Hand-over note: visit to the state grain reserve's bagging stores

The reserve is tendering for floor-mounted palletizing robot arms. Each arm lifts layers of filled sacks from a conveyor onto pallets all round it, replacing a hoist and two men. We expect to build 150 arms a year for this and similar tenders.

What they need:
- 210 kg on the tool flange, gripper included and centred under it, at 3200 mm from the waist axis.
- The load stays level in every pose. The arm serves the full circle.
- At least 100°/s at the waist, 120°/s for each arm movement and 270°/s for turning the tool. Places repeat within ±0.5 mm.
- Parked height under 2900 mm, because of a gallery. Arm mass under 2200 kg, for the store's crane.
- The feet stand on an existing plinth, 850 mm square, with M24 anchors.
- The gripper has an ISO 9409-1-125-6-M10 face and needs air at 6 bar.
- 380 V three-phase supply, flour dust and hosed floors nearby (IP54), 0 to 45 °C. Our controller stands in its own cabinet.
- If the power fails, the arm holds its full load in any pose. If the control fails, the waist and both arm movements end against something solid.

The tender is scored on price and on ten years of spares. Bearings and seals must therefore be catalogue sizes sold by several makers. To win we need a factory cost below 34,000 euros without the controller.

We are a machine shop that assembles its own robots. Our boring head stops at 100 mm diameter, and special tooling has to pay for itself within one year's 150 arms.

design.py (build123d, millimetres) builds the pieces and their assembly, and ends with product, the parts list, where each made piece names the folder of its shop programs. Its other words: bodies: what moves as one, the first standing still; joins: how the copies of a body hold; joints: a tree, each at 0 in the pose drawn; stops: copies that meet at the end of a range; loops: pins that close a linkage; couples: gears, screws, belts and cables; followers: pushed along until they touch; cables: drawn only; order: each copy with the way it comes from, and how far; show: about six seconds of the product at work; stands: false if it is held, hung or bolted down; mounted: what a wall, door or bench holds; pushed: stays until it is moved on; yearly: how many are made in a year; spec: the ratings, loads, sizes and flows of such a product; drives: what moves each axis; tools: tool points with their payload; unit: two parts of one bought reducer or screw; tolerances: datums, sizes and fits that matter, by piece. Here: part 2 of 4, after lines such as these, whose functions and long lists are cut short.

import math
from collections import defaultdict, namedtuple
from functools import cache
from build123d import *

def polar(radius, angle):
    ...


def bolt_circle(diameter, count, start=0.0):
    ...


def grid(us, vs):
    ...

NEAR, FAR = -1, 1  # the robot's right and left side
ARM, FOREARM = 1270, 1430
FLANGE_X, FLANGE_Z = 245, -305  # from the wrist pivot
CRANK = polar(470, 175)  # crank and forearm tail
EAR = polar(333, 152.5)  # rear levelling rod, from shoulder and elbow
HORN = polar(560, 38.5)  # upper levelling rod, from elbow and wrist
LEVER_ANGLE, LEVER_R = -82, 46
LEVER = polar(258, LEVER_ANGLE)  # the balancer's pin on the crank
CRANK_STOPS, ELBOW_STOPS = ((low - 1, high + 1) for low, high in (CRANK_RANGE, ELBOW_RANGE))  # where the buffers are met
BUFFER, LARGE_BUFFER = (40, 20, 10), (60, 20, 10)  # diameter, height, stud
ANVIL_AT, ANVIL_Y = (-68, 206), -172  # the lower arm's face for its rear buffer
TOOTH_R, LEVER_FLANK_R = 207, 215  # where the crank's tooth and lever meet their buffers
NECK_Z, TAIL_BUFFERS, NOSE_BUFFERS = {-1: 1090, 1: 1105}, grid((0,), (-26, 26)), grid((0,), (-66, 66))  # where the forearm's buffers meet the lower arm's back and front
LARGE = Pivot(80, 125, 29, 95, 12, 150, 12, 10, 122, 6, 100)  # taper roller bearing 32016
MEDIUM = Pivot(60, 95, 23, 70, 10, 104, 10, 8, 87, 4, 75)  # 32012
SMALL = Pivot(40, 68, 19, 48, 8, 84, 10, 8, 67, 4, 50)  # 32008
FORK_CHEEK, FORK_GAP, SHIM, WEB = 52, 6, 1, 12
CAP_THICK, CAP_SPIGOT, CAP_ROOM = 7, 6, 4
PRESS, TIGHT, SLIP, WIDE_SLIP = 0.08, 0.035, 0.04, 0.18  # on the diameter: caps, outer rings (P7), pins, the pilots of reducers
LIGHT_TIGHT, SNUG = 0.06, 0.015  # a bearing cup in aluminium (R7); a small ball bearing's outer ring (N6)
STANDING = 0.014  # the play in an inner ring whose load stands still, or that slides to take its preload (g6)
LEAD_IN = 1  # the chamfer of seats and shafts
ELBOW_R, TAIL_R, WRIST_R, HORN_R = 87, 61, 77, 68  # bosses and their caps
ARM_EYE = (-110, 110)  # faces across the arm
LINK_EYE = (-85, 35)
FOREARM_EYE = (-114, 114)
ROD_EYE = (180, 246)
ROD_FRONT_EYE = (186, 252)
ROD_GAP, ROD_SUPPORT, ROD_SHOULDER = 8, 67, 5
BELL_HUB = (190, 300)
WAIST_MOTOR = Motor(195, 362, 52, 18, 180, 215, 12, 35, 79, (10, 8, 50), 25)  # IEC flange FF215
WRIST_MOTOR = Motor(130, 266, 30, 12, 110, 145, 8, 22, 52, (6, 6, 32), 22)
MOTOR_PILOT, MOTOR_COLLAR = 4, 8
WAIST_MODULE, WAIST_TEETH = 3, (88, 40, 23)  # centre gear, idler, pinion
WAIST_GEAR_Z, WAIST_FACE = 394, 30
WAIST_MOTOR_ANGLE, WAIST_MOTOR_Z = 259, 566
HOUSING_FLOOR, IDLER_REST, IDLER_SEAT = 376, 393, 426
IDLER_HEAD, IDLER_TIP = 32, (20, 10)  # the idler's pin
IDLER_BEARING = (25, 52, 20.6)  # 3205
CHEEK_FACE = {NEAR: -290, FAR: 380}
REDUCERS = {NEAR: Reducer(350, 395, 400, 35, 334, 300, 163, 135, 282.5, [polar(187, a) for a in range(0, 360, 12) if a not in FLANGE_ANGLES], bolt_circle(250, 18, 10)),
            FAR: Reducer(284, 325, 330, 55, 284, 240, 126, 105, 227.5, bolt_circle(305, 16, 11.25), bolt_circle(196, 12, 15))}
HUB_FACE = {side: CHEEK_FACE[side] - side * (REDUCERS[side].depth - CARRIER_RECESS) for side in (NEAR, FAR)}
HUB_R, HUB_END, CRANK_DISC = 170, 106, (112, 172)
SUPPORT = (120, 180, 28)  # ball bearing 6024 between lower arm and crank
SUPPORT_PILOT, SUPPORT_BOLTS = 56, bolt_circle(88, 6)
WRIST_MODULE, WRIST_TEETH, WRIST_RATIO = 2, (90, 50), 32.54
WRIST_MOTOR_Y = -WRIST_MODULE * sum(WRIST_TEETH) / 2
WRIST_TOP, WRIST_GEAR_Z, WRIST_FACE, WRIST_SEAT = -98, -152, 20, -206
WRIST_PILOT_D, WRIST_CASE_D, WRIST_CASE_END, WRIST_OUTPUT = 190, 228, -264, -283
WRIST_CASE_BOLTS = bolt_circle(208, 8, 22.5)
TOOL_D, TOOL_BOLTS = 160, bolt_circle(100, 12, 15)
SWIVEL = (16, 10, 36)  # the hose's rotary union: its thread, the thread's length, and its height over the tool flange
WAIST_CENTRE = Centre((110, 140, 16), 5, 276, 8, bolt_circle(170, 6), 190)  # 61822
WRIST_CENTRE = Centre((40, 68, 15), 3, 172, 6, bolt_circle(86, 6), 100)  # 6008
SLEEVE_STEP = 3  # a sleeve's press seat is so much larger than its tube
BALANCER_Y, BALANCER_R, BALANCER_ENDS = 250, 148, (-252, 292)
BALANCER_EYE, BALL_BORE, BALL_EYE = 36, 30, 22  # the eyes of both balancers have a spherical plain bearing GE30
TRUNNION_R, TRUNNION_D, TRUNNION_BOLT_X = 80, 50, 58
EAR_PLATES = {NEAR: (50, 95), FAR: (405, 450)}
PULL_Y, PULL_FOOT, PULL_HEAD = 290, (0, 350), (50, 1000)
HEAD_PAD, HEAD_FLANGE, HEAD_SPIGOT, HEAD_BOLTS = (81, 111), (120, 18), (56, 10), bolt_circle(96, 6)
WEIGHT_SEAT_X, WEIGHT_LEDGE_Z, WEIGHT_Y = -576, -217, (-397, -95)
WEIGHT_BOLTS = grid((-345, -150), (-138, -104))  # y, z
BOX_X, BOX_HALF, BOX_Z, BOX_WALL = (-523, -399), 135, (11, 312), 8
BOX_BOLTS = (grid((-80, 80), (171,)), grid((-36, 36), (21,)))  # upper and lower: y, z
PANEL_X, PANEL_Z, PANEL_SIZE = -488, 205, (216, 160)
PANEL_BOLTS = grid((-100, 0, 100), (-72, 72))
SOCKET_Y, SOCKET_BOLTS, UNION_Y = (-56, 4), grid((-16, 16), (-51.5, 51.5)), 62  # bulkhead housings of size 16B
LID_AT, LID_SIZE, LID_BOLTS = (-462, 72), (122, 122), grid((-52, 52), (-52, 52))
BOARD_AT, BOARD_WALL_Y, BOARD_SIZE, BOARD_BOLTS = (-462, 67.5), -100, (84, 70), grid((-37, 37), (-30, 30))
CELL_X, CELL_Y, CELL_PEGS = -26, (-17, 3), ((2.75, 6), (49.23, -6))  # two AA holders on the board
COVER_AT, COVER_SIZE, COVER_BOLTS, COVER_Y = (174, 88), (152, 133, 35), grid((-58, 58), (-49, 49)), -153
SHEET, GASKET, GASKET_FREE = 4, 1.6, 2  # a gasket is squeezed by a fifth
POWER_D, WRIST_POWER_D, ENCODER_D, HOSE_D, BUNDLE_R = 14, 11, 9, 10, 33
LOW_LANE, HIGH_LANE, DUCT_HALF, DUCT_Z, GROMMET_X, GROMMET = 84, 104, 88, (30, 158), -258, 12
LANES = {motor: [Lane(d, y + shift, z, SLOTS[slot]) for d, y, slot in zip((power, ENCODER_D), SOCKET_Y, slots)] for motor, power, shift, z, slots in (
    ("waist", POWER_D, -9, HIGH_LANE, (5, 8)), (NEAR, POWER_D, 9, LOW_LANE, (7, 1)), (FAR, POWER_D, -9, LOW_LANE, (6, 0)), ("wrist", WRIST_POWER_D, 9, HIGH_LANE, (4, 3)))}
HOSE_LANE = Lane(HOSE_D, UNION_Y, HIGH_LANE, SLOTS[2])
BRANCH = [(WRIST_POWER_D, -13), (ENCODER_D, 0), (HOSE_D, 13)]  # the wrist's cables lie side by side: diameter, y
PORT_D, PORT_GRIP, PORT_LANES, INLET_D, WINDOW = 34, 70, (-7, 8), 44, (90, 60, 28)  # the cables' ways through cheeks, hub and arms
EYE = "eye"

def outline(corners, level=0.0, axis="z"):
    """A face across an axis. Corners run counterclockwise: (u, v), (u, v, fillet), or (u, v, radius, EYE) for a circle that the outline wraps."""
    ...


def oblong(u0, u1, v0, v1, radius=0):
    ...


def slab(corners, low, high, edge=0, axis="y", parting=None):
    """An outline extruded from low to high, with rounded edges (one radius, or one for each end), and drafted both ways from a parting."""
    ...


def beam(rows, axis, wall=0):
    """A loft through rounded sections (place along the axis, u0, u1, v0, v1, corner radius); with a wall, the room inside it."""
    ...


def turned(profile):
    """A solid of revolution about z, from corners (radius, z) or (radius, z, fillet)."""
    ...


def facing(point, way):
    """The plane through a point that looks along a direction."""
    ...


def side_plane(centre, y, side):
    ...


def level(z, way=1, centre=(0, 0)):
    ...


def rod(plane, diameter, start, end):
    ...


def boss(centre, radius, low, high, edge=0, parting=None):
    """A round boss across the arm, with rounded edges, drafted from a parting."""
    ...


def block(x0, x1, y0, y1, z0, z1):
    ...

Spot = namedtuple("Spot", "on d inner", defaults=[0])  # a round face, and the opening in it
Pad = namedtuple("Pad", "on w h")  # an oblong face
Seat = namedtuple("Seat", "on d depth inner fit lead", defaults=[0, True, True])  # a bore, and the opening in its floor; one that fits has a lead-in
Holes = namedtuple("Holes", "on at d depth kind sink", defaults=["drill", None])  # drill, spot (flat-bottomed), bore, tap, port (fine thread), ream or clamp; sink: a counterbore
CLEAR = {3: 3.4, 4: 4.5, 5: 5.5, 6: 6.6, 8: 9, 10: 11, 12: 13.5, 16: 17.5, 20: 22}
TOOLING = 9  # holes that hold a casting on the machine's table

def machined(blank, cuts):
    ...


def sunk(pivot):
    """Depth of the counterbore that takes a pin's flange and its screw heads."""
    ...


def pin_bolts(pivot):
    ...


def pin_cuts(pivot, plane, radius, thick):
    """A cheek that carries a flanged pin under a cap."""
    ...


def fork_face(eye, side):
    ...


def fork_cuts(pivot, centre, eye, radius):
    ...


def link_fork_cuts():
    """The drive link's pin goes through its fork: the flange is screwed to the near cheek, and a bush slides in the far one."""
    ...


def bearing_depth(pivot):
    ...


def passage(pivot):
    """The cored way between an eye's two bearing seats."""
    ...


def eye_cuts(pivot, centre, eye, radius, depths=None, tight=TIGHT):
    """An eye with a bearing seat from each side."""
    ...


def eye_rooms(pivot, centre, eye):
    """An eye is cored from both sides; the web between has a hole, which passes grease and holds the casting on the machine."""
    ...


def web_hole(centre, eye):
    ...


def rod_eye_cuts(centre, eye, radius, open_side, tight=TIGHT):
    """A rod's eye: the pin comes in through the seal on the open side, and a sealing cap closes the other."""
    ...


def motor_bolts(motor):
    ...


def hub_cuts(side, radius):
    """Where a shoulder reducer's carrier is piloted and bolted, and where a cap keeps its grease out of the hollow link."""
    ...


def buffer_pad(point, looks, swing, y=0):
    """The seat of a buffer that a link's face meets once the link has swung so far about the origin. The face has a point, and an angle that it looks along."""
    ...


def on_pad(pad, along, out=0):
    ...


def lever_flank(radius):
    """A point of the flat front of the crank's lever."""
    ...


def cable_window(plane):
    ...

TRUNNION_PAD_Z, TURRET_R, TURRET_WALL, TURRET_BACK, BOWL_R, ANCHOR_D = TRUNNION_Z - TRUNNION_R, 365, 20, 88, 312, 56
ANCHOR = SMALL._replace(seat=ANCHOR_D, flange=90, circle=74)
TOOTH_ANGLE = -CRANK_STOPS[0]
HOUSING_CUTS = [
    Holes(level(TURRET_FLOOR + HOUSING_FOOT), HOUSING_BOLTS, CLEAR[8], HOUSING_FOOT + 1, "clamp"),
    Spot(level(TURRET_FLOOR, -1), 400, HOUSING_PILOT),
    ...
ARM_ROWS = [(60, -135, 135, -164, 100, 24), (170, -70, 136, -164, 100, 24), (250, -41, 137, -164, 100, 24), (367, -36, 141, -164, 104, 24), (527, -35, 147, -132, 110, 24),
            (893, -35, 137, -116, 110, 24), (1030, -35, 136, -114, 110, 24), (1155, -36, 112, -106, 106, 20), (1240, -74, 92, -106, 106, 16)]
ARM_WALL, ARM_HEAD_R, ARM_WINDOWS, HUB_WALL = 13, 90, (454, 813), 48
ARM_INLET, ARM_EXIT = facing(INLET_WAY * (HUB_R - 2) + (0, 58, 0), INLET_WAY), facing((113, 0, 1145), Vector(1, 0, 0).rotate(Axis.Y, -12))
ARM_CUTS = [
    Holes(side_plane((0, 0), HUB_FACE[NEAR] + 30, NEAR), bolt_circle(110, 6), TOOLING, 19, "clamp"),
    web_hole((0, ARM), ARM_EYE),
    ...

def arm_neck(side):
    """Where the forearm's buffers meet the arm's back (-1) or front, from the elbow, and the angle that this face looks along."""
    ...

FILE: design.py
@cache
def lower_arm_casting():
    near, head = HUB_FACE[NEAR], (0, ARM)
    with BuildPart() as arm:
        add(beam(ARM_ROWS, "z"))
        (x, z), r = ANVIL_AT, LARGE_BUFFER[0] / 2 + 2
        add(slab(oblong(x, x + 50, z - r, z + r, 3), ANVIL_Y - 22, ANVIL_Y + r))  # the anvil
        add(boss(PULL_HEAD, HEAD_FLANGE[0] / 2 + 1, *HEAD_PAD))  # the seat of the balancer's pin
        add(boss((0, 0), REDUCERS[NEAR].case / 2 + 7, -200, near + 6), mode=Mode.SUBTRACT)  # room for the reducer's case
        add([boss((0, 0), HUB_R, near + 4, HUB_END - 4, 8), boss(head, ARM_HEAD_R, ARM_EYE[0] + 2, ARM_EYE[1] - 2, 4)])
        add([boss((0, 0), 161, near, near + 10), boss((0, 0), 108, HUB_END - 10, HUB_END), boss(head, ARM_HEAD_R - 6, *ARM_EYE)])
        # the zeroing pad
        pad = [(4, 258), (83, 242), (126, 269), (126, 299), (88, 349), (15, 349), (-27, 317), (-27, 287)]
        foot = [(-20, 215), (100, 195), (128, 225), (128, 301), (90, 353), (13, 353), (-29, 320), (-29, 250)]
        add(Solid.make_loft([outline(foot, -150, "y").outer_wire(), outline(pad, -190, "y").outer_wire()], ruled=True))
        add(slab(oblong(11, 79, 272, 337, 4), -196, -185, (2, 0)))
        # it is cored from inside to the arm's wall
        pad_room = [(11, 268), (81, 253), (113, 274), (113, 295), (82, 336), (19, 336), (-14, 311), (-14, 291)]
        foot_room = [(-10, 222), (95, 204), (115, 230), (115, 297), (83, 339), (18, 339), (-16, 313), (-16, 252)]
        add(Solid.make_loft([outline(foot_room, -140, "y").outer_wire(), outline(pad_room, -178, "y").outer_wire()], ruled=True), mode=Mode.SUBTRACT)
        # the room, and its openings for cores and cables
        kept = [boss((0, 0), 142, -200, near + HUB_WALL), boss((0, 0), 198, -200, near + 26), boss((0, 0), 106, HUB_END - 40, 200), boss(head, 76, -200, 200), *(boss((-92, z), 71 + ARM_WALL, -200, 200) for z in ARM_WINDOWS)]
        # a thick wall under that seat, and a shelf between the faces that the forearm's buffers meet, open for the harness
        shelf = [(arm_neck(s)[0][0], NECK_Z[s] + up * ARM_WALL / 2) for s, up in ((-1, -1), (1, -1), (1, 1), (-1, 1))]
        kept += [block(-50, 150, HEAD_PAD[0], 200, PULL_HEAD[1] - 60, PULL_HEAD[1] + 60), slab(shelf, -200, 200) - slab(oblong(20, 150, -44, 44, 20), 1000, 1200, 0, "z")]
        add(beam([*ARM_ROWS[:-1], (1225, -62, 96, -106, 106, 18)], "z", ARM_WALL) - kept, mode=Mode.SUBTRACT)
        add(boss((0, 0), 75, near - 10, near + 30, 4), mode=Mode.SUBTRACT)
        add(turned([(0, near + HUB_WALL), (142, near + HUB_WALL, 6), (145, near + 28, 6), (HUB_R - ARM_WALL + 3, near + 28, 6), (HUB_R - ARM_WALL + 3, HUB_END - 22, 10), (112, HUB_END - 22, 6), (106, HUB_END - 40, 6),
                    (SUPPORT[1] / 2 - 10, HUB_END - 40), (SUPPORT[1] / 2 - 10, HUB_END + 1), (0, HUB_END + 1)]).moved(side_plane((0, 0), 0, FAR).location), mode=Mode.SUBTRACT)
        add(eye_rooms(LARGE, head, ARM_EYE), mode=Mode.SUBTRACT)
        for z in ARM_WINDOWS:
            add(boss((-92, z), 71, -200, 200) & block(-60, 0, -200, 200, z - 80, z + 80), mode=Mode.SUBTRACT)
            add(slab(oblong(-75, 65, z - 30, z + 30, 28), -60, 0, 0, "x"), mode=Mode.SUBTRACT)
        add([rod(ARM_INLET, INLET_D, -25, 10), cable_window(ARM_EXIT)], mode=Mode.SUBTRACT)
    return arm.part


def make_lower_arm():
    return machined(lower_arm_casting(), ARM_CUTS)


# The crank's origin is the shoulder.
CRANK_FACE, SEAT_POCKETS = CRANK_DISC[0] - 2, ((-385, -363), (-327, -168), (-132, -107))
CRANK_WEB = 28  # the fork's cheeks beside their bosses
CRANK_CUTS = [
    Holes(side_plane((0, 0), CRANK_DISC[1], FAR), [polar(152, a) for a in (0, 40, 80, 120, 320)], TOOLING, 61, "clamp"),
    *[Holes(side_plane((0, 0), fork_face(LINK_EYE, s), s), [(-440, s * 195)], TOOLING, 30, "clamp") for s in (NEAR, FAR)],
    *hub_cuts(FAR, 138),
    *link_fork_cuts(),
    Spot(lever := side_plane(LEVER, CRANK_FACE, NEAR), 88, SMALL.seat),
    Seat(side_plane(LEVER, CRANK_DISC[1], FAR), SMALL.seat, 63, SMALL.seat),
    Holes(lever, pin_bolts(SMALL), 8, 18, "tap"),
    Spot(stub := side_plane((0, 0), CRANK_FACE, NEAR), 136, SUPPORT_PILOT),
    Seat(stub, SUPPORT_PILOT, 11),
    Holes(stub, SUPPORT_BOLTS, 8, 18, "tap"),
    Pad(seat := facing((WEIGHT_SEAT_X, sum(WEIGHT_Y) / 2, -149), (-1, 0, 0)), WEIGHT_Y[1] - WEIGHT_Y[0], 126),
    Holes(facing((WEIGHT_SEAT_X, 0, 0), (-1, 0, 0)), [(y, -z) for y, z in WEIGHT_BOLTS], 16, 26, "tap"),
]


@cache
def crank_casting():
    near, far, seat = fork_face(LINK_EYE, NEAR), fork_face(LINK_EYE, FAR), WEIGHT_SEAT_X
    with BuildPart() as crank:
        # a box beam from the disc on the far side to the fork
        add(slab([(-521, -115, 30), (-481, -239, 20), (-430, -239, 60), (-184, -138, 14), (-184, -40, 14), (-521, -40, 14)], near + 6, far - 4, 8))
        add(slab([(-255, -150, 14), (-185, -120, 14), (-185, 3, 20), (-296, 18, 24)], far - 30, CRANK_DISC[0] + 10))
        add(slab([(*LEVER, LEVER_R, EYE), (*lever_flank(172), 10), (0, 0, HUB_R, EYE), (-298, 10, 30), (-258, -160, 30)], *CRANK_DISC, 6))
        add(slab([polar(HUB_R - 15, TOOTH_ANGLE), (*polar(TOOTH_R + 36, TOOTH_ANGLE), 8), (*polar(TOOTH_R + 36, TOOTH_ANGLE + 7), 12), (-170, 75)], *CRANK_DISC, 6))  # the tooth
        add([boss((0, 0), 138, CRANK_DISC[1] - 5, HUB_FACE[FAR]), boss(LEVER, 44, CRANK_FACE, CRANK_DISC[0] + 8), boss((0, 0), 68, CRANK_FACE, CRANK_DISC[0] + 5)])
        for y, web in ((near, near + 7), (far - FORK_CHEEK, far - 5 - CRANK_WEB)):
            add(slab([(-520, -70, 8), (-186, -70, 8), (-186, 5, 20), (*CRANK, TAIL_R - 1, EYE)], web, web + CRANK_WEB, 4))
            add(boss(CRANK, TAIL_R, y, y + FORK_CHEEK))
        add(slab([(-420, 80), (-300, 36), (-296, 50), (-416, 96)], near + 14, near + 2 + CRANK_WEB))
        # the bracket of the counterweight
        add(slab([(seat - 20, -239, 5), (seat + 30, -239, 3), (seat + 30, -158, 10), (seat + 82, -86, 5), (seat + 82, -51, 4), (seat + 51, -51, 10), (seat, -84), (seat, WEIGHT_LEDGE_Z), (seat - 20, WEIGHT_LEDGE_Z, 3)],
                 WEIGHT_Y[0], WEIGHT_Y[1] + 2))
        add(slab([(seat + 20, -238), (-470, -238), (-470, -60), (seat + 50, -60)], near + 7, WEIGHT_Y[1]))
        add(slab([(seat + 60, WEIGHT_Y[0] + 8), (seat + 80, WEIGHT_Y[0] + 8), (seat + 84, -225, 60), (-440, near + 10), (seat + 60, near + 10)], -68, -48, 3, "z"))
        # cored rooms
        add(slab([(-503, -113, 16), (-468, -221, 12), (-433, -221, 40), (-202, -126, 10), (-202, -58, 10), (-503, -58, 10)], near + 24, far - 22, 8), mode=Mode.SUBTRACT)
        add(slab(oblong(-470, -330, -85, 40, 30), -260, -120, 0, "z"), mode=Mode.SUBTRACT)
        add(slab([(-243, -126, 8), (-204, -110, 8), (-204, -60, 8), (-272, -60, 8)], far - 40, CRANK_DISC[0] - 3), mode=Mode.SUBTRACT)
        for y0, y1 in SEAT_POCKETS:
            add(slab(oblong(y0, y1, -150, -92, 8), seat - 1, seat + 16, 0, "x"), mode=Mode.SUBTRACT)
        add(turned([(0, CRANK_DISC[0] + 30), (122, CRANK_DISC[0] + 30, 10), (122, HUB_FACE[FAR] - 50, 10), (75, HUB_FACE[FAR] - 50, 6), (75, HUB_FACE[FAR] + 1),
                    (0, HUB_FACE[FAR] + 1)]).moved(side_plane((0, 0), 0, FAR).location), mode=Mode.SUBTRACT)
    return crank.part


def make_crank():
    return machined(crank_casting(), CRANK_CUTS)


# The counterweight's origin is the shoulder.
WEIGHT_BACK, WEIGHT_FRONT, WEIGHT_GRIP = -832, -624, 70
WEIGHT_CUTS = [
    Pad(facing((WEIGHT_SEAT_X, sum(WEIGHT_Y) / 2, -149), (1, 0, 0)), WEIGHT_Y[1] - WEIGHT_Y[0] - 4, 136),
    Holes(facing((WEIGHT_SEAT_X, 0, 0), (1, 0, 0)), WEIGHT_BOLTS, CLEAR[16], WEIGHT_GRIP + 1),
    Holes(facing((WEIGHT_BACK, 0, 0), (-1, 0, 0)), [(y, -z) for y, z in WEIGHT_BOLTS], 26, WEIGHT_SEAT_X - WEIGHT_BACK - WEIGHT_GRIP, "spot"),
]


@cache
def counterweight_casting():
    back, front = WEIGHT_BACK, WEIGHT_FRONT
    with BuildPart() as weight:
        add(slab([(back, -198, 62), (front - 8, -268, 42), (front + 8, -205, 60), (front, 35, 42), (back, 35, 42)], -422, -76, 36))
        add(slab(oblong(WEIGHT_Y[0] + 2, WEIGHT_Y[1] - 2, WEIGHT_LEDGE_Z, -81, 14), front - 30, WEIGHT_SEAT_X, 0, "x"))
        # slots keep the walls within what the foundry can feed
        for x, low in ((-780, -176), (-720, -197), (-660, -217)):
            add(slab(oblong(x - 8, x + 8, low, -6, 7), -380, -70), mode=Mode.SUBTRACT)
        for y0, y1 in SEAT_POCKETS:
            add(slab(oblong(y0, y1, WEIGHT_LEDGE_Z + 12, -91, 8), front + 10, WEIGHT_SEAT_X + 1, 0, "x"), mode=Mode.SUBTRACT)
    return weight.part


def make_counterweight():
    return machined(counterweight_casting(), WEIGHT_CUTS)


# The drive link's origin is its lower pivot.
LINK_Y, LINK_PARTING, LINK_R, LINK_WALL, LINK_FLAT = (-65, 15), -57, 64, 13, 60
LINK_CUTS = [cut for z in (0, ARM) for cut in eye_cuts(MEDIUM, (0, z), LINK_EYE, LINK_R - 1)]


@cache
def drive_link_casting():
    def both(half):
        return half + [(u, ARM - v, *rest) for u, v, *rest in half[::-1]]

    with BuildPart() as link:
        inner, outer = both([(-4, 158, 60), (-114, 305, 110)]), both([(-269, 288, 220)])
        add(slab([(0, 0, LINK_R - 1, EYE), *inner, (0, ARM, LINK_R - 1, EYE), *outer[::-1]], *LINK_Y, (6, 3), parting=LINK_PARTING))
        for z in (0, ARM):
            add(boss((0, z), LINK_R + 1, *LINK_EYE, 2, LINK_PARTING))
        add(boss((-119, ARM - 175), 17, LINK_Y[0] - 3, LINK_Y[0] + 5, 1, LINK_Y[0] + 5))
        # pockets on the far side, with ribs between them
        leg = [(-84, 42, 12), (-14, 96, 12), (-32, 150, 40), (-130, 301, 12), (-252, 301, 12)]
        middle = [oblong(-254, -129, z, z + 200, 10) for z in (318, 535, 752)]
        for corners in (leg, [(u, ARM - v, r) for u, v, r in leg[::-1]], *middle):
            add(slab(corners, LINK_Y[0] + LINK_WALL, LINK_Y[1] + 1, (5, 0), parting=LINK_Y[1] + 1), mode=Mode.SUBTRACT)
        for z in (0, ARM):
            add(boss((0, z), passage(MEDIUM) / 2, LINK_EYE[0] - 5, LINK_EYE[1] + 5), mode=Mode.SUBTRACT)
            for side, s in grid((NEAR, FAR), (-1, 1)):  # flats for the vises, inside the forks
                end, root = LINK_EYE[side > 0] + side, LINK_Y[side > 0] + side
                add(slab(oblong(*sorted((s * LINK_FLAT, s * 80)), z - 40, z + 40), *sorted((root, end)), parting=end), mode=Mode.SUBTRACT)
    return link.part


def make_drive_link():
    return machined(drive_link_casting(), LINK_CUTS)


# The forearm's origin is the elbow. Rows: x, y0, y1, z0, z1, corner radius.
ROOT_ROWS = [(-470, -136, 86, 5, 86, 14), (-297, -136, 100, 12, 146, 18), (-150, -150, 150, 20, 189, 22), (-60, -150, 150, 10, 186, 22), (130, -150, 150, 3, 185, 22), (314, -150, 150, 3, 185, 22)]
TUBE_ROWS = [(300, -120, 120, 21, 158, 18), (460, -120, 120, 20, 156, 18), (893, -94, 94, -20, 116, 18), (1112, -83, 83, -41, 90, 18), (1280, -88, 88, -56, 79, 18), (1420, -108, 108, -64, 68, 18)]
FOREARM_WALL, FOREARM_TIP_R, FOREARM_PADS = 13, 72, ((864, 82, -33), (1294, 64, -68))
FOREARM_OPENING, FOREARM_SILL = (-145, 222), 45  # the lower arm's way in, and the top of the floor round it
BULKHEAD, FOREARM_EXIT = facing((300, 0, 90), (-1, 0, 0)), facing((1295, 0, 77.5), Vector(0, 0, 1).rotate(Axis.Y, 4))  # the cables' windows
TAIL_PAD, NOSE_PAD = (Plane(buffer_pad(*arm_neck(side), -angle)) for side, angle in ((-1, ELBOW_STOPS[1]), (1, ELBOW_STOPS[0])))  # two buffers each, behind and before the lower arm
FOREARM_CUTS = [
    web_hole((FOREARM, 0), FOREARM_EYE), Holes(side_plane(COVER_AT, ROOT_ROWS[-1][2], FAR), grid((-25, 25), (-22, 22)), TOOLING, 17, "clamp"),
    *fork_cuts(LARGE, (0, 0), ARM_EYE, ELBOW_R), *link_fork_cuts(),
    *eye_cuts(MEDIUM, (FOREARM, 0), FOREARM_EYE, FOREARM_TIP_R - 5, tight=LIGHT_TIGHT),
    Pad(side_plane(COVER_AT, COVER_Y, NEAR), *COVER_SIZE[:2]),
    Holes(side_plane(COVER_AT, COVER_Y, NEAR), COVER_BOLTS, 4, 12, "tap"),
    *[Holes(pad, at, BUFFER[2], 14, "tap") for pad, at in ((TAIL_PAD, TAIL_BUFFERS), (NOSE_PAD, NOSE_BUFFERS))],
]

@cache
def forearm_casting():
    tip, wall, (rear, front) = (FOREARM, 0), FOREARM_WALL, FOREARM_OPENING
    (cx, cz), (cw, ch, cr) = COVER_AT, COVER_SIZE
    with BuildPart() as forearm:
        add([beam(ROOT_ROWS, "x"), beam(TUBE_ROWS, "x")])
        add([boss(tip, FOREARM_TIP_R, FOREARM_EYE[0] + 2, FOREARM_EYE[1] - 2, 3), boss(tip, FOREARM_TIP_R - 5, *FOREARM_EYE)])
        for x, radius, z in FOREARM_PADS:
            add(turned([(0, z), (radius - 12, z, 6), (radius, z + 30), (0, z + 30)]).moved(Pos(x, 0)))
        add(slab(oblong(246, 278, -4, 28, 3), -151, 151))
        add(slab([(84, 72, 3), (84, 139, 3), (-15, 139, 3), (-15, 72, 3)], -153, -145, (1.5, 0)))
        add(slab(oblong(cx - cw / 2, cx + cw / 2, cz - ch / 2, cz + ch / 2, cr), COVER_Y, -140))
        # a slim swelling along each flank
        for s in (NEAR, FAR):
            spindle = Solid.revolve(Face(Wire([Edge.make_three_point_arc((-250, 0, 0), (0, 0, 17), (250, 0, 0)), Edge.make_line((250, 0, 0), (-250, 0, 0))])), 360, Axis.X)
            add(spindle.rotate(Axis.X, 90 * s).rotate(Axis.Y, 5).moved(Pos(1115, s * 77, 27)))
        # the room, open below for the lower arm's head and at the tail for the drive link
        root = slab([(-335, -20), (-283, -20), (-335, 84)], -160, 160)  # the wall between the tail's cheeks
        frame = slab([(-260, 0), (305, 0), (305, 33), (215, 33, 100), (150, FOREARM_SILL, 100), (rear, FOREARM_SILL), (40, 200), (17, 200), (rear - 23, FOREARM_SILL, 30), (-200, FOREARM_SILL, 40), (-260, 15)], -160, 160)  # sills, and a hood over the arm's head
        rib = slab(oblong(TAIL_PAD.origin.X - 13, TAIL_PAD.origin.X + 9, 20, 78, 8), -160, 160)  # over the rear buffers
        add(beam([(-330, -136, 96, 11, 135, 18), *ROOT_ROWS[1:-1], (300, *ROOT_ROWS[-1][1:])], "x", wall + 2) - [root, frame, rib], mode=Mode.SUBTRACT)
        add(slab(oblong(-110, -50, -55, 55, 28), 60, 150, 0, "z"), mode=Mode.SUBTRACT)  # the tail's core passes through the hood
        add(beam([(BULKHEAD.origin.X + wall + 1, *TUBE_ROWS[0][1:]), *TUBE_ROWS[1:-1], (1355, -98, 98, -60, 73, 18)], "x", wall), mode=Mode.SUBTRACT)
        for x, radius, z in FOREARM_PADS:  # cored from inside
            add(turned([(0, z + wall), (radius - 20, z + wall, 5), (radius - 8, z + wall + 30), (0, z + wall + 30)]).moved(Pos(x, 0)), mode=Mode.SUBTRACT)
        add(slab(oblong(rear, front, ARM_EYE[0] - FORK_GAP, ARM_EYE[1] + FORK_GAP, 30), -20, FOREARM_SILL, 0, "z"), mode=Mode.SUBTRACT)
        # the rear buffers stand in a recess, the front ones under a cross beam; the floor before it is bevelled to leave them their stroke
        r, (y0, y1) = BUFFER[0] / 2 + 6, (ARM_EYE[0] - FORK_GAP, ARM_EYE[1] + FORK_GAP)
        add(slab(oblong(-r, r, *(y + s * r for s, (_, y) in zip((-1, 1), TAIL_BUFFERS)), r - 2), 0, BUFFER[1], 0, "z").moved(TAIL_PAD.location), mode=Mode.SUBTRACT)
        add(slab([on_pad(NOSE_PAD, r), on_pad(NOSE_PAD, -r), (262, 22), (244, 56, 10), (197, 56, 6)], -140, 140))
        add([block(-r, 2 * r, y0, y1, 0, 60).moved(NOSE_PAD.location), block(-120, 0, y0, y1, BUFFER[1], 60).moved(buffer_pad(*arm_neck(1), 3 - ELBOW_STOPS[0]))], mode=Mode.SUBTRACT)
        add(slab([(-560, -20), (-305, -20), (-345, 60, 30), (-392, 160), (-560, 160)], LINK_EYE[0] - FORK_GAP, LINK_EYE[1] + FORK_GAP), mode=Mode.SUBTRACT)
        for s in (NEAR, FAR):
            y0, y1 = sorted((fork_face(ARM_EYE, s), ARM_EYE[s > 0] + s * FORK_GAP))
            add(boss((0, 0), ELBOW_R, y0, y1))
            add(slab([(-150, 44), (-150, 22), (-98, 4, 70), (0, 0, ELBOW_R - 3, EYE), (92, -12, 50), (150, 22), (90, 100), (-98, 100)], *sorted((s * 114 + s * 4, s * 147)), 6))
            add(boss(CRANK, TAIL_R, *sorted((fork_face(LINK_EYE, s), LINK_EYE[s > 0] + s * FORK_GAP))))
        add(slab(oblong(cx - 50, cx + 52, cz - 42, cz + 42, 26), COVER_Y - 1, -125), mode=Mode.SUBTRACT)
        add(eye_rooms(MEDIUM, tip, FOREARM_EYE), mode=Mode.SUBTRACT)
        # a core print below, and the cables' ways
        add(slab(oblong(380, 600, -40, 40, 38), 0, 60, 0, "z"), mode=Mode.SUBTRACT)
        add([cable_window(BULKHEAD), cable_window(FOREARM_EXIT)], mode=Mode.SUBTRACT)
    return forearm.part


def make_forearm():
    return machined(forearm_casting(), FOREARM_CUTS)


# The bell crank's origin is the elbow.
BELL_Y, BELL_HUB_R, BELL_BOSS_R = (ROD_EYE[1] + ROD_GAP, 294), 72, 60
BELL_FACE, BELL_PARTING = BELL_Y[0] + ROD_SUPPORT, BELL_Y[0] + 11
BELL_CUTS = [
    Holes(side_plane((0, 0), BELL_Y[0], NEAR), [(-190, 150), (-30, 130), (20, 215), (230, 230)], TOOLING, 14, "clamp"),
    *eye_cuts(MEDIUM, (0, 0), BELL_HUB, BELL_HUB_R - 4, (bearing_depth(MEDIUM), MEDIUM.width + 18)),
    *[cut for centre in (EAR, HORN) for cut in pin_cuts(SMALL, side_plane(centre, BELL_FACE, FAR), BELL_BOSS_R - 2, ROD_SUPPORT)],
]


@cache
def bell_crank_casting():
    parting = BELL_PARTING
    with BuildPart() as bell:
        add(slab([(0, 0, BELL_HUB_R - 2, EYE), (92, 22, 80), (341, 225, 200), (*HORN, BELL_BOSS_R - 2, EYE), (358, 357, 60), (23, 261, 400), (*EAR, BELL_BOSS_R - 2, EYE), (-215, 62, 80), (-105, 30, 60)],
                 BELL_Y[0] + 2, BELL_Y[1], (7, 3), parting=parting))
        add(boss((0, 0), BELL_HUB_R, ROD_EYE[1] - 4, BELL_HUB[1], 0, parting))
        add(boss((0, 0), BELL_BOSS_R, *BELL_HUB, 0, parting))  # slim where the rear rod comes close
        for centre in (EAR, HORN):
            add(boss(centre, BELL_BOSS_R, BELL_Y[0], BELL_FACE, 0, parting))
        # a pocket on the far side
        add(slab([(-215, 90, 14), (-95, 55, 20), (0, 96, 60), (84, 44, 20), (362, 272, 14), (345, 332, 14), (25, 241, 300), (-225, 198, 14)], BELL_Y[0] + 14, BELL_Y[1] + 1, (5, 0), parting=BELL_Y[1] + 1), mode=Mode.SUBTRACT)
        add(boss((0, 0), passage(MEDIUM) / 2, 150, 350), mode=Mode.SUBTRACT)
    return bell.part


def make_bell_crank():
    return machined(bell_crank_casting(), BELL_CUTS)


# Each rod's origin is its first pivot.
REAR_ROD_R, UPPER_ROD_R, ROD_MIDDLE, ROD_PARTING = 48, 55, sum(ROD_EYE) / 2, 196
REAR_ROD_CUTS = [Holes(side_plane((0, 0), ROD_MIDDLE - 24, NEAR), grid((0,), (125, ARM - 170)), 5.5, 13, "clamp"),
                 *(cut for z in (0, ARM) for cut in rod_eye_cuts((0, z), ROD_EYE, REAR_ROD_R - 1, FAR))]
UPPER_ROD_CUTS = [Holes(side_plane((0, 0), ROD_EYE[0], NEAR), grid((85, FOREARM - 85), (0,)), 5.5, 21, "clamp"),
                  *rod_eye_cuts((0, 0), ROD_EYE, UPPER_ROD_R - 1, FAR, LIGHT_TIGHT), *rod_eye_cuts((FOREARM, 0), ROD_FRONT_EYE, UPPER_ROD_R - 1, NEAR, LIGHT_TIGHT)]


@cache
def rear_rod_casting():
    half, step = 26, 96
    with BuildPart() as bar:
        add(slab(oblong(-half, half, step, ARM - step - 45, 4), ROD_MIDDLE - 24, ROD_MIDDLE + 24, 3, parting=ROD_PARTING))
        for z, s in ((0, 1), (ARM, -1)):
            add(slab([(0, z, REAR_ROD_R - 1, EYE), (s * (half - 2), z + s * 62, 40), (s * (half - 2), z + s * 170, 4), (-s * (half - 2), z + s * 170, 4), (-s * (half - 2), z + s * 62, 40)],
                     ROD_MIDDLE - 19, ROD_MIDDLE + 19, 2, parting=ROD_PARTING))
            add(boss((0, z), REAR_ROD_R, *ROD_EYE, 0, ROD_PARTING))
            add(boss((0, z), passage(SMALL) / 2, 150, 300), mode=Mode.SUBTRACT)
        add(slab(oblong(-14, 14, 105, ARM - 150, 12), ROD_MIDDLE - 12, ROD_MIDDLE + 25, (4, 0), parting=ROD_MIDDLE + 25), mode=Mode.SUBTRACT)
    return bar.part


def make_rear_rod():
    return machined(rear_rod_casting(), REAR_ROD_CUTS)


@cache
def upper_rod_casting():
    half, far = 34, ROD_EYE[1] - 8
    with BuildPart() as bar:
        add(slab([(0, 0, UPPER_ROD_R - 1, EYE), (220, -half, 900), (FOREARM - 215, -half, 900), (FOREARM, 0, UPPER_ROD_R - 1, EYE), (FOREARM - 215, half, 900), (220, half, 900)],
                 ROD_EYE[0] + 1, far, 3, parting=ROD_PARTING))
        # relieved where the wrist's horn swings past
        add(slab([(FOREARM - 290, -60), (FOREARM + 70, -60), (FOREARM + 70, 60), (FOREARM - 52, 60)], ROD_EYE[0] - 1, ROD_FRONT_EYE[0] + 2, parting=ROD_EYE[0] - 1), mode=Mode.SUBTRACT)
        for x, eye in ((0, ROD_EYE), (FOREARM, ROD_FRONT_EYE)):
            add(boss((x, 0), UPPER_ROD_R, *eye, 0, ROD_PARTING))
            add(boss((x, 0), passage(SMALL) / 2, 150, 300), mode=Mode.SUBTRACT)
        add(slab(oblong(62, FOREARM - 62, -21, 21, 18), ROD_EYE[0] + 20, far + 1, (5, 0), parting=far + 1), mode=Mode.SUBTRACT)
    return bar.part


def make_upper_rod():
    return machined(upper_rod_casting(), UPPER_ROD_CUTS)


# The wrist body's origin is the wrist pivot.
HORN_Y = (ROD_FRONT_EYE[0] - ROD_GAP - ROD_SUPPORT, ROD_FRONT_EYE[0] - ROD_GAP)
HORN_RIM = [(-125, 354, 372, -128, 161, 5), (-15, 354, 372, -85, 161, 5), (112, 433, 451, 20, 161, 5), (232, 438, 456, 100, 161, 5), (305, 464, 482, 119, 161, 5)]
WRIST_DECK, WRIST_PORTS = -105, grid((-55, 55), (50,))  # grease in and out
WRIST_CUTS = [
    Holes(side_plane((0, 0), 152, NEAR), [(255, 20), (340, 20), (255, 150), (350, 180)], TOOLING, 20, "clamp"),
    Holes(level(-192, -1), [(135, 125), (335, 125), (135, -90), (335, -105)], TOOLING, 16, "clamp"),
    *fork_cuts(MEDIUM, (0, 0), FOREARM_EYE, WRIST_R), *pin_cuts(SMALL, side_plane(HORN, HORN_Y[0], NEAR), HORN_R, ROD_SUPPORT),
    Spot(under := level(WRIST_SEAT, -1, (FLANGE_X, 0)), 244, WRIST_PILOT_D),
    Seat(under, WRIST_PILOT_D, 33, WRIST_PILOT_D),
    Holes(under, WRIST_CASE_BOLTS, 8, 20, "tap"),
    Spot(top := level(WRIST_TOP, 1, (FLANGE_X, 0)), 64, WRIST_CENTRE.bearing[0]),
    Seat(top, bore := WRIST_CENTRE.bearing[0] + SLEEVE_STEP, 21, bore),
    Pad(top := level(WRIST_TOP, 1, (FLANGE_X, WRIST_MOTOR_Y)), 134, 134),
    Seat(top, WRIST_MOTOR.spigot, 21, WRIST_MOTOR.spigot),
    Holes(top, motor_bolts(WRIST_MOTOR), WRIST_MOTOR.screw, 16, "tap"),
    Holes(level(WRIST_DECK, 1, (FLANGE_X, 0)), WRIST_PORTS, 8, 16, "port"),
]


@cache
def wrist_body_casting():
    outer, inner, under, deck = fork_face(FOREARM_EYE, FAR), FOREARM_EYE[1] + FORK_GAP, -192, WRIST_DECK
    axis, motor = level(0, 1, (FLANGE_X, 0)), level(0, 1, (FLANGE_X, WRIST_MOTOR_Y))
    belly = [(0, 0, WRIST_R - 2, EYE), (-2, -137, 10), (116, under, 10), (376, under, 6)]
    with BuildPart() as wrist:
        add(slab([(-1, -136, 6), (116, under + 0.5, 10), (375, under + 0.5, 6), (375, -113, 6), (120, -113, 6), (20, -122, 6)], -outer + 4, outer - 4))
        add(slab([*belly, (376, -110, 6), (140, -100, 90), (79, -18, 20)], -outer + 2, -outer + 28, 4))
        add(slab([*belly, (376, -15, 40), (455, 112, 40), (460, 232, 60), (*HORN, HORN_R - 2, EYE), (334, 268, 60), (92, 82, 30)], outer - 20, outer - 2, 4))
        add(slab([(0, 0, WRIST_R - 4, EYE), (1, -133, 10), (110, -180, 10), (126, -180, 6), (126, -10, 8), (84, 10, 8)], outer - 28, outer - 10, (4, 0)))
        add(beam(HORN_RIM, "z"))
        add([boss(centre, 12, outer - 6, HORN_Y[1] + 4) for centre in ((50, -115), (200, -40), (345, -160))])  # feet for the machine's table
        add([boss((0, 0), WRIST_R, -outer, -inner), boss((0, 0), WRIST_R, inner, outer), boss(HORN, HORN_R, *HORN_Y)])
        # the platform is a tub; the gear case stands in it
        add(slab([(18, -130, 4), (119, under + 14, 10), (352, under + 14, 8), (352, -95), (18, -95)], -outer + 29, outer - 29), mode=Mode.SUBTRACT)
        brace = [(outer - 20, -133), (outer - 20, -45), (inner + 2, -45), (inner + 2, -106, 30)]  # the tub's rear wall runs up into both bosses
        add(slab(brace + [(-y, *rest) for y, *rest in brace[::-1]], 3, 33, 0, "x"))
        add([rod(axis, 232, under + 5, deck), rod(axis, 244, WRIST_SEAT, under + 5), rod(axis, 64, deck - 5, WRIST_TOP)])
        add(turned([(0, -175), (82, -175, 4), (82, WRIST_TOP - 1, 4), (0, WRIST_TOP - 1)]).moved(motor.location))
        add(slab(oblong(FLANGE_X - 67, FLANGE_X + 67, WRIST_MOTOR_Y - 67, WRIST_MOTOR_Y + 67, 30), -135, WRIST_TOP, 0, "z"))
        add(block(FLANGE_X - 31, FLANGE_X + 33, -168, -118, WRIST_SEAT, under + 4))
        add([turned([(0, -174), (98, -174, 4), (98, -118, 6), (0, -118)]).moved(axis.location), turned([(0, -164), (58, -164, 4), (58, -118, 4), (0, -118)]).moved(motor.location),
             rod(axis, WRIST_PILOT_D - 10, WRIST_SEAT - 1, -150)], mode=Mode.SUBTRACT)
    return wrist.part


def make_wrist_body():
    return machined(wrist_body_casting(), WRIST_CUTS)


# Each trunnion block has its origin on the bore's axis, at its inner face.
BLOCK_THICK, BUSH = EAR_PLATES[NEAR][1] - EAR_PLATES[NEAR][0], (TRUNNION_D, 58, 40)
BLOCK_GRIP = 96
BLOCK_CUTS = [
    Spot(face := side_plane((0, 0), 0, FAR), 90, BUSH[1]),
    Seat(face, BUSH[1] - LIGHT_TIGHT, BUSH[2]),
    Pad(level(-TRUNNION_R, -1, (0, -BLOCK_THICK / 2)), 2 * TRUNNION_R, BLOCK_THICK),
    Holes(level(-TRUNNION_R, -1, (0, -BLOCK_THICK / 2)), grid((-TRUNNION_BOLT_X, TRUNNION_BOLT_X), (0,)), CLEAR[12], BLOCK_GRIP + 3),
    Holes(level(BLOCK_GRIP - TRUNNION_R + 2, 1, (0, -BLOCK_THICK / 2)), grid((-TRUNNION_BOLT_X, TRUNNION_BOLT_X), (0,)), 21, 2, "spot"),
]


@cache
def trunnion_block_casting():
    r = TRUNNION_R
    with BuildPart() as bracket:
        add(slab([(-r, -r), (r, -r), (0, 0, r - 0.5, EYE)], -BLOCK_THICK, -1))
        add(boss((0, 0), 45, -5, 0))
        for s in (-1, 1):  # pockets for the screw heads
            pocket = oblong(*sorted((s * (TRUNNION_BOLT_X - 13), s * (r + 20))), -BLOCK_THICK / 2 - 13, -BLOCK_THICK / 2 + 13, 12)
            add(slab(pocket, BLOCK_GRIP - r + 2, r, 0, "z"), mode=Mode.SUBTRACT)
    return bracket.part


def make_trunnion_block():
    return machined(trunnion_block_casting(), BLOCK_CUTS)


# ================================================================ turned pieces
# A turned piece: the steps (diameter, length) of its outside and of its bore from its lowest z upward, and its holes.
Turning = namedtuple("Turning", "start outside bore cuts chamfer", defaults=[(), (), LEAD_IN])


def stepped(steps, start, chamfer, way):
    """The corners (radius, z) of an outside (way 1) or a bore (way -1), with every proud edge chamfered."""
    points, z = [], start
    for k, (d, length) in enumerate(steps):
        r, cut = d / 2, []
        for n in (k - 1, k + 1):
            rise = way * (d - steps[n][0]) / 2 if 0 <= n < len(steps) else 2 * chamfer
            cut.append(min(chamfer, rise / 2, length / 3) if d and rise > 0.4 else 0)
        points += [(r - way * cut[0], z), (r, z + cut[0])] if cut[0] else [(r, z)]
        z += length
        points += [(r, z - cut[1]), (r - way * cut[1], z)] if cut[1] else [(r, z)]
    return points


def contours(piece):
    length = sum(step[1] for step in piece.outside)
    return stepped(piece.outside, piece.start, piece.chamfer, 1), stepped(piece.bore or [(0, length)], piece.start, piece.chamfer, -1)


def lathed(piece):
    outside, bore = contours(piece)
    with BuildPart() as part:
        revolve(outline(outside + bore[::-1], 0, "y"), Axis.Z)
    return machined(part.part, piece.cuts)


def flanged_pin(pivot, body, journal, bore=None, above=(), tapped=None):
    """A pin with its origin under the flange; body: the steps from the journal up to the flange. Without an end screw it has a thread for a puller."""
    start = -journal - sum(length for _, length in body)
    top = pivot.thick + sum(length for _, length in above)
    cuts = [Holes(level(pivot.thick), pin_bolts(pivot), CLEAR[pivot.screw], pivot.thick + 1)]
    cuts += [Holes(level(start, -1) if tapped and not above else level(top), [(0, 0)], tapped or PULLER, 26, "tap")]
    return Turning(start, [(bore or pivot.bore - STANDING, journal), *body, (pivot.flange, pivot.thick), *above], cuts=cuts)


def fork_pin(pivot, **more):
    return flanged_pin(pivot, [(pivot.seat - SLIP, FORK_CHEEK - sunk(pivot) + FORK_GAP + pivot.seal)], SHIM + pivot.width + 2, **more)


END_SCREW, PULLER, END_PLAY = 10, 16, 0.5
WASHER_THICK = {"End washer": 7, "Hub washer": 10}
ROD_JOURNAL = SHIM + 2 * SMALL.width + ROD_SHOULDER  # an end washer seats on its pin, so the shim sets the preload, not the screw
BELL_FLANGE_Y = fork_face(ARM_EYE, FAR) - sunk(LARGE) + LARGE.thick
BELL_SHIM_Y, BELL_CLAMP_Y = BELL_HUB[0] + MEDIUM.seal, BELL_HUB[1] - 18
ELBOW_PIN, FORK_PIN = fork_pin(LARGE), fork_pin(MEDIUM)
LINK_SEAT = FORK_CHEEK - sunk(MEDIUM) + FORK_GAP + MEDIUM.seal  # from a counterbore's floor to the shim
LINK_PIN = flanged_pin(MEDIUM, [(MEDIUM.seat - SLIP, LINK_SEAT)], LINK_EYE[1] - LINK_EYE[0] - 2 * MEDIUM.seal + LINK_SEAT, tapped=END_SCREW)
LINK_BUSH = Turning(-LINK_SEAT, [(MEDIUM.seat - SLIP, LINK_SEAT)], [(MEDIUM.bore, LINK_SEAT)])
BELL_SHAFT = fork_pin(LARGE, above=[(MEDIUM.seat - SLIP, BELL_SHIM_Y - BELL_FLANGE_Y), (MEDIUM.bore - STANDING, BELL_CLAMP_Y - BELL_SHIM_Y)], tapped=END_SCREW)
ROD_PIN = flanged_pin(SMALL, [(SMALL.seat - SLIP, ROD_SUPPORT - sunk(SMALL) + ROD_GAP + SMALL.seal)], ROD_JOURNAL, tapped=END_SCREW)
ANCHOR_Y = EAR_PLATES[FAR][1]
ANCHOR_PIN = flanged_pin(ANCHOR, [(SMALL.seat - SLIP, SMALL.seal + 6), (ANCHOR_D - SLIP, ANCHOR_Y - ROD_EYE[1] - 6)], ROD_JOURNAL, tapped=END_SCREW)
BALL_JOURNAL = BALL_EYE + 2 * END_PLAY
LEVER_PIN, FOOT_PIN = (flanged_pin(SMALL, [(SMALL.seat - SLIP, reach - BALL_JOURNAL / 2)], BALL_JOURNAL, BALL_BORE - SLIP, tapped=END_SCREW) for reach in (BALANCER_Y - CRANK_FACE, CHEEK_FACE[FAR] - PULL_Y))
HEAD_FLANGE_Y = HEAD_PAD[1] + HEAD_FLANGE[1]
HEAD_REACH, HEAD_NECK = PULL_Y + BALL_JOURNAL / 2 - HEAD_FLANGE_Y, 20
HEAD_PIN = Turning(-HEAD_REACH, [(BALL_BORE - SLIP, BALL_JOURNAL), (SMALL.seat, HEAD_NECK), (64, HEAD_REACH - BALL_JOURNAL - HEAD_NECK), HEAD_FLANGE, (HEAD_SPIGOT[0] - SLIP, HEAD_SPIGOT[1])],
                   cuts=[Holes(level(HEAD_FLANGE[1]), HEAD_BOLTS, CLEAR[12], HEAD_FLANGE[1] + 1), Holes(level(-HEAD_REACH, -1), [(0, 0)], END_SCREW, 26, "tap")])
SUPPORT_LENGTH = CRANK_FACE - HUB_END + SUPPORT[2]
SUPPORT_PIN = Turning(-10, [(SUPPORT_PILOT - SLIP, 10), (134, 3), (SUPPORT[0] - STANDING, SUPPORT_LENGTH - 3)], [(36, SUPPORT_LENGTH + 10)], [Holes(level(SUPPORT_LENGTH), SUPPORT_BOLTS, CLEAR[8], SUPPORT_LENGTH + 1, sink=(15, 9))])
IDLER_PIN = Turning(HOUSING_FLOOR - IDLER_REST, [(IDLER_HEAD + PRESS / 2, IDLER_REST - HOUSING_FLOOR), (IDLER_BEARING[0] - STANDING, IDLER_SEAT - IDLER_REST - END_PLAY), (IDLER_TIP[0] - SLIP, IDLER_TIP[1])])
IDLER_SPACER_LENGTH = IDLER_SEAT - IDLER_REST - IDLER_BEARING[2] - 0.1
IDLER_SPACER = Turning(0, [(30, IDLER_SPACER_LENGTH)], [(IDLER_BEARING[0] + 0.2, IDLER_SPACER_LENGTH)], chamfer=0.5)


def cap(pivot, radius):
    """A plain cap that is pressed into a pin's counterbore."""
    spigot = pivot.flange + CAP_ROOM
    return Turning(-CAP_SPIGOT, [(spigot + PRESS, CAP_SPIGOT), (2 * radius, CAP_THICK)], [(spigot - 6, CAP_SPIGOT + 1), (0, CAP_THICK - 1)], chamfer=0.8)


ELBOW_CAP, TAIL_CAP, WRIST_CAP = cap(LARGE, ELBOW_R), cap(MEDIUM, TAIL_R), cap(MEDIUM, WRIST_R)
HORN_CAP, BELL_CAP = cap(SMALL, HORN_R), cap(SMALL, BELL_BOSS_R - 2)
END_WASHER, HUB_WASHER = (Turning(0, [(pivot.bore + 10, thick)], [(CLEAR[END_SCREW], thick)], chamfer=0.5) for pivot, thick in zip((SMALL, MEDIUM), WASHER_THICK.values()))


def sleeve(centre, ring):
    """ring: how far under the collar the bearing's seat ends. Below it the tube slides through the bearing and runs in the lip seal."""
    d = centre.bearing[0]
    return Turning(-centre.length + 4, [(d - SLIP, centre.length - 4 - ring), (d - STANDING, ring - 20), (d + SLEEVE_STEP + PRESS, 20), (d + 10, 4)], [(d - 2 * centre.wall, centre.length)], chamfer=0.8)


WAIST_SLEEVE, WRIST_SLEEVE = sleeve(WAIST_CENTRE, 88), sleeve(WRIST_CENTRE, 50)
TOOL_THICK = WRIST_OUTPUT - FLANGE_Z
TOOL_FLANGE = Turning(0, [(TOOL_D, TOOL_THICK), (76 - SLIP, 4)], [(80, 8), (0, TOOL_THICK - 4)], [  # ISO 9409-1-125-6-M10
    Holes(level(TOOL_THICK + 4), [(0, 0)], SWIVEL[0], TOOL_THICK - 3, "port"),  # the rotary union from above, the gripper's fitting from below
    Holes(level(0, -1), TOOL_BOLTS, CLEAR[8], TOOL_THICK + 1, sink=(14, 12)), Holes(level(0, -1), bolt_circle(125, 6, 30), 10, 14, "tap"), Holes(level(0, -1), [(62.5, 0)], 10, 12, "ream")])

# Spur gears: the turned blank, module, teeth, the z that the teeth span, and a keyway (width, reach from the axis, z from, z to).
Gear = namedtuple("Gear", "blank module teeth span keyway", defaults=[None])
BACKLASH, PRESSURE_ANGLE = 0.15, 20


def tips(module, teeth):
    return module * (teeth + 2)


def ball_seat(bearing):
    """N6, which leaves a ball bearing its play."""
    return bearing[1] - (SNUG if bearing[1] < 100 else TIGHT)


def centre_gear(centre, module, teeth, face):
    blank = Turning(0, [(tips(module, teeth), face)], [(ball_seat(centre.bearing), face)], [Holes(level(face), centre.bolts, CLEAR[centre.screw], face + 1)], 0.5)
    return Gear(blank, module, teeth, (0, face))


def keyway(motor, low, high):
    return motor.key[0], motor.shaft / 2 + motor.key[1] * 0.4 + 0.4, low, high


WAIST_PINION_Z = WAIST_GEAR_Z - 2
WAIST_PINION_LENGTH, WAIST_PINION_WELL = WAIST_MOTOR_Z - MOTOR_COLLAR - WAIST_PINION_Z, 93
WRIST_PINION_LENGTH = WRIST_TOP - MOTOR_COLLAR - WRIST_GEAR_Z
WAIST_GEAR = centre_gear(WAIST_CENTRE, WAIST_MODULE, WAIST_TEETH[0], WAIST_FACE)
WRIST_GEAR = centre_gear(WRIST_CENTRE, WRIST_MODULE, WRIST_TEETH[0], WRIST_FACE)
IDLER_DEPTH = IDLER_REST + IDLER_BEARING[2] - WAIST_GEAR_Z
IDLER = Gear(Turning(0, [(tips(WAIST_MODULE, WAIST_TEETH[1]), WAIST_FACE)], [(ball_seat(IDLER_BEARING), IDLER_DEPTH), (46, WAIST_FACE - IDLER_DEPTH)], chamfer=0.5), WAIST_MODULE, WAIST_TEETH[1], (0, WAIST_FACE))
WAIST_PINION = Gear(Turning(0, [(tips(WAIST_MODULE, WAIST_TEETH[2]), WAIST_FACE + 4), (56, WAIST_PINION_LENGTH - WAIST_FACE - 4)], [(45, WAIST_PINION_WELL), (WAIST_MOTOR.shaft, WAIST_PINION_LENGTH - WAIST_PINION_WELL)], chamfer=0.5),
                    WAIST_MODULE, WAIST_TEETH[2], (0, WAIST_FACE + 4), keyway(WAIST_MOTOR, WAIST_PINION_WELL, WAIST_PINION_LENGTH))
WRIST_PINION = Gear(Turning(0, [(tips(WRIST_MODULE, WRIST_TEETH[1]), WRIST_FACE), (42, WRIST_PINION_LENGTH - WRIST_FACE)], [(WRIST_MOTOR.shaft, WRIST_PINION_LENGTH)], chamfer=0.5),
                    WRIST_MODULE, WRIST_TEETH[1], (0, WRIST_FACE), keyway(WRIST_MOTOR, 0, WRIST_PINION_LENGTH))


def toothed(module, teeth, z):
    """The face of an involute gear, with a tooth on +x; it stands a little over the tips, which the blank sets."""
    alpha, pitch = math.radians(PRESSURE_ANGLE), module * teeth / 2
    base, root, tip = pitch * math.cos(alpha), pitch - 1.25 * module, pitch + 1.1 * module
    low = max(base, root + 0.3 * module)

    def half(r):
        angle = math.acos(base / r)
        return math.degrees((math.pi * module / 2 - BACKLASH) / (2 * pitch) + math.tan(alpha) - alpha - math.tan(angle) + angle)

    radii, foot, edges = [low + (tip - low) * k / 4 for k in range(5)], half(low) + math.degrees(0.15 * module / root), []
    for k in range(teeth):
        def at(r, angle):
            return Vector(*polar(r, 360 * k / teeth + angle), z)

        for s in (-1, 1):
            edges += [Edge.make_line(at(root, s * foot), at(low, s * half(low))), Edge.make_spline([at(r, s * half(r)) for r in radii])]
        edges += [Edge.make_line(at(tip, -half(tip)), at(tip, half(tip))), Edge.make_three_point_arc(at(root, foot), at(root, 180 / teeth), at(root, 360 / teeth - foot))]
    return Face(Wire(edges))


def hobbed(gear):
    with BuildPart() as part:
        extrude(toothed(gear.module, gear.teeth, -1), 300, dir=(0, 0, 1))
        add(lathed(gear.blank), mode=Mode.INTERSECT)
        if gear.keyway:
            width, reach, low, high = gear.keyway
            add(block(0, reach, -width / 2, width / 2, low, high), mode=Mode.SUBTRACT)
    return part.part


def countersunk(washer):
    (_, thick), = washer.outside
    with BuildPart() as part:
        add(lathed(washer))
        with Locations((0, 0, thick)):
            CounterSinkHole(CLEAR[END_SCREW] / 2, 1.12 * END_SCREW, thick, 90)
    return part.part


def make_elbow_pin():
    return lathed(ELBOW_PIN)


def make_fork_pin():
    return lathed(FORK_PIN)


def make_link_pin():
    return lathed(LINK_PIN)


def make_link_bush():
    return lathed(LINK_BUSH)


def make_bell_crank_shaft():
    return lathed(BELL_SHAFT)


def make_rod_pin():
    return lathed(ROD_PIN)


def make_anchor_pin():
    return lathed(ANCHOR_PIN)


def make_lever_pin():
    return lathed(LEVER_PIN)


def make_foot_pin():
    return lathed(FOOT_PIN)


def make_head_pin():
    return lathed(HEAD_PIN)


def make_support_pin():
    return lathed(SUPPORT_PIN)


def make_idler_pin():
    return lathed(IDLER_PIN)


def make_idler_spacer():
    return lathed(IDLER_SPACER)


def make_elbow_cap():
    return lathed(ELBOW_CAP)


def make_tail_cap():
    return lathed(TAIL_CAP)


def make_wrist_cap():
    return lathed(WRIST_CAP)


def make_horn_cap():
    return lathed(HORN_CAP)


def make_bell_crank_cap():
    return lathed(BELL_CAP)


def make_end_washer():
    return countersunk(END_WASHER)


def make_hub_washer():
    return countersunk(HUB_WASHER)


def make_waist_sleeve():
    return lathed(WAIST_SLEEVE)


def make_wrist_sleeve():
    return lathed(WRIST_SLEEVE)


def make_tool_flange():
    return lathed(TOOL_FLANGE)


def make_waist_centre_gear():
    return hobbed(WAIST_GEAR)


def make_waist_idler():
    return hobbed(IDLER)


def make_waist_pinion():
    return hobbed(WAIST_PINION)


def make_wrist_centre_gear():
    return hobbed(WRIST_GEAR)


def make_wrist_pinion():
    return hobbed(WRIST_PINION)


# ================================================================ sheet pieces
# An outline (width, height, corner radius), its screw holes, their size, whether they are countersunk, windows (u, v, w, h, r), and tapped holes.
Plate = namedtuple("Plate", "size thick bolts screw sunk windows tapped", defaults=[False, (), ()])
FOREARM_COVER = Plate(COVER_SIZE, SHEET, COVER_BOLTS, 4, True)
BATTERY_LID = Plate((*LID_SIZE, 4), SHEET, LID_BOLTS, 4, True)
PANEL = Plate((*PANEL_SIZE, 6), SHEET, PANEL_BOLTS, 5, False, [(y, 0, 35, 86, 3) for y in SOCKET_Y] + [(UNION_Y, 0, 20.5, 20.5, 10.25)], [(y + u, v) for y in SOCKET_Y for u, v in SOCKET_BOLTS])
COVER_GASKET = FOREARM_COVER._replace(thick=GASKET_FREE, sunk=False, windows=[(1, 0, 102, 84, 26)])
LID_GASKET = BATTERY_LID._replace(thick=GASKET_FREE, sunk=False, windows=[(0, -4.5, 88, 81, 8)])
BOX_GASKET_Z = 97
BOX_GASKET = Plate((2 * BOX_HALF, 172, 6), GASKET_FREE, [(y, BOX_GASKET_Z - z) for row in BOX_BOLTS for y, z in row], 8, windows=[(0, -2, 170, 102, 20)])

PANEL_GASKET = PANEL._replace(thick=GASKET_FREE, windows=[(0, 0, 180, 124, 8)], tapped=())
# Two rubber grommets grip the harness, which twists between them
ALL_LANES, DUCT_MIDDLE, GROMMET_D = [*sum(LANES.values(), []), HOSE_LANE], sum(DUCT_Z) / 2, WAIST_SLEEVE.bore[0][0] + 1
DUCT_GROMMET = Plate((2 * DUCT_HALF + 2, DUCT_Z[1] - DUCT_Z[0] + 2, 21), GROMMET, [], 4, windows=[(c.y, DUCT_MIDDLE - c.z, c.d, c.d, c.d / 2) for c in ALL_LANES])
SLEEVE_GROMMET = Plate((GROMMET_D, GROMMET_D, GROMMET_D / 2), GROMMET, [], 4, windows=[(*c.at, c.d, c.d, c.d / 2) for c in ALL_LANES])


def round_grommet(d, holes):
    return Plate((d + 1, d + 1, (d + 1) / 2), GROMMET, [], 4, windows=[(u, v, bore, bore, bore / 2) for u, v, bore in holes])


# Further grommets grip the cables in the cheeks and on each side of shoulder and elbow; liners pad two windows
PORT_GROMMET = round_grommet(PORT_D, zip(PORT_LANES, (0, 0), (POWER_D, ENCODER_D)))
ARM_GROMMET = round_grommet(INLET_D, [(0, y, d) for d, y in BRANCH])
WINDOW_LINER = Plate((WINDOW[0] + 1, WINDOW[1] + 1, WINDOW[2] + 0.5), GROMMET, [], 4, windows=[(0, 0, 72, 44, 14)])
FOREARM_GROMMET = WINDOW_LINER._replace(windows=[(y, 0, d, d, d / 2) for d, y in BRANCH])


def cut_out(plate):
    with BuildPart() as part:
        with BuildSketch():
            for (u, v, w, h, r), mode in [((0, 0, *plate.size), Mode.ADD), *((window, Mode.SUBTRACT) for window in plate.windows)]:
                with Locations((u, v)):
                    Circle(r, mode=mode) if w == h == 2 * r else RectangleRounded(w, h, r, mode=mode)
            if plate.tapped:
                with Locations(*plate.tapped):
                    Circle(2, mode=Mode.SUBTRACT)
        extrude(amount=plate.thick)
        if plate.bolts:
            with Locations(*[(u, v, plate.thick) for u, v in plate.bolts]):
                CounterSinkHole(CLEAR[plate.screw] / 2, sink_d(plate.screw) / 2, plate.thick, 90) if plate.sunk else Hole(CLEAR[plate.screw] / 2, plate.thick)
    return part.part


def sink_d(d):
    """ISO 10642."""
    return 2.24 * d


def make_forearm_cover():
    return cut_out(FOREARM_COVER)


def make_battery_lid():
    return cut_out(BATTERY_LID)


def make_connector_panel():
    return cut_out(PANEL)


def make_cover_gasket():
    return cut_out(COVER_GASKET)


def make_lid_gasket():
    return cut_out(LID_GASKET)


def make_panel_gasket():
    return cut_out(PANEL_GASKET)


def make_box_gasket():
    return cut_out(BOX_GASKET)


def make_duct_grommet():
    return cut_out(DUCT_GROMMET)


def make_sleeve_grommet():
    return cut_out(SLEEVE_GROMMET)


def make_port_grommet():
    return cut_out(PORT_GROMMET)


def make_arm_grommet():
    return cut_out(ARM_GROMMET)


def make_forearm_grommet():
    return cut_out(FOREARM_GROMMET)


def make_window_liner():
    return cut_out(WINDOW_LINER)


BOARD_THICK, STANDOFF = 1.6, 8


def make_battery_board():
    with BuildPart() as board:
        with BuildSketch():
            Rectangle(*BOARD_SIZE)
            with Locations(*BOARD_BOLTS):
                Circle(1.6, mode=Mode.SUBTRACT)
            with Locations(*[(CELL_X + u, y + v) for y in CELL_Y for u, v in CELL_PEGS]):
                Circle(1.32, mode=Mode.SUBTRACT)
        extrude(amount=BOARD_THICK)
    return board.part


# ================================================================ bought pieces, with their insides left out
CAP_HEAD = {3: (5.5, 2.5), 4: (7, 3), 5: (8.5, 4), 6: (10, 5), 8: (13, 6), 10: (16, 8), 12: (18, 10), 16: (24, 14), 20: (30, 17)}  # head, key
SUNK_KEY = {4: 2.5, 5: 3, 10: 6}
CORD, GROOVE_DEPTH, GROOVE_WIDTH, MOTOR_RING = 2.5, 1.9, 3.4, 7.5


def hexagon(flats, low, high):
    return slab(bolt_circle(flats / math.cos(math.pi / 6), 6), low, high, 0, "z")
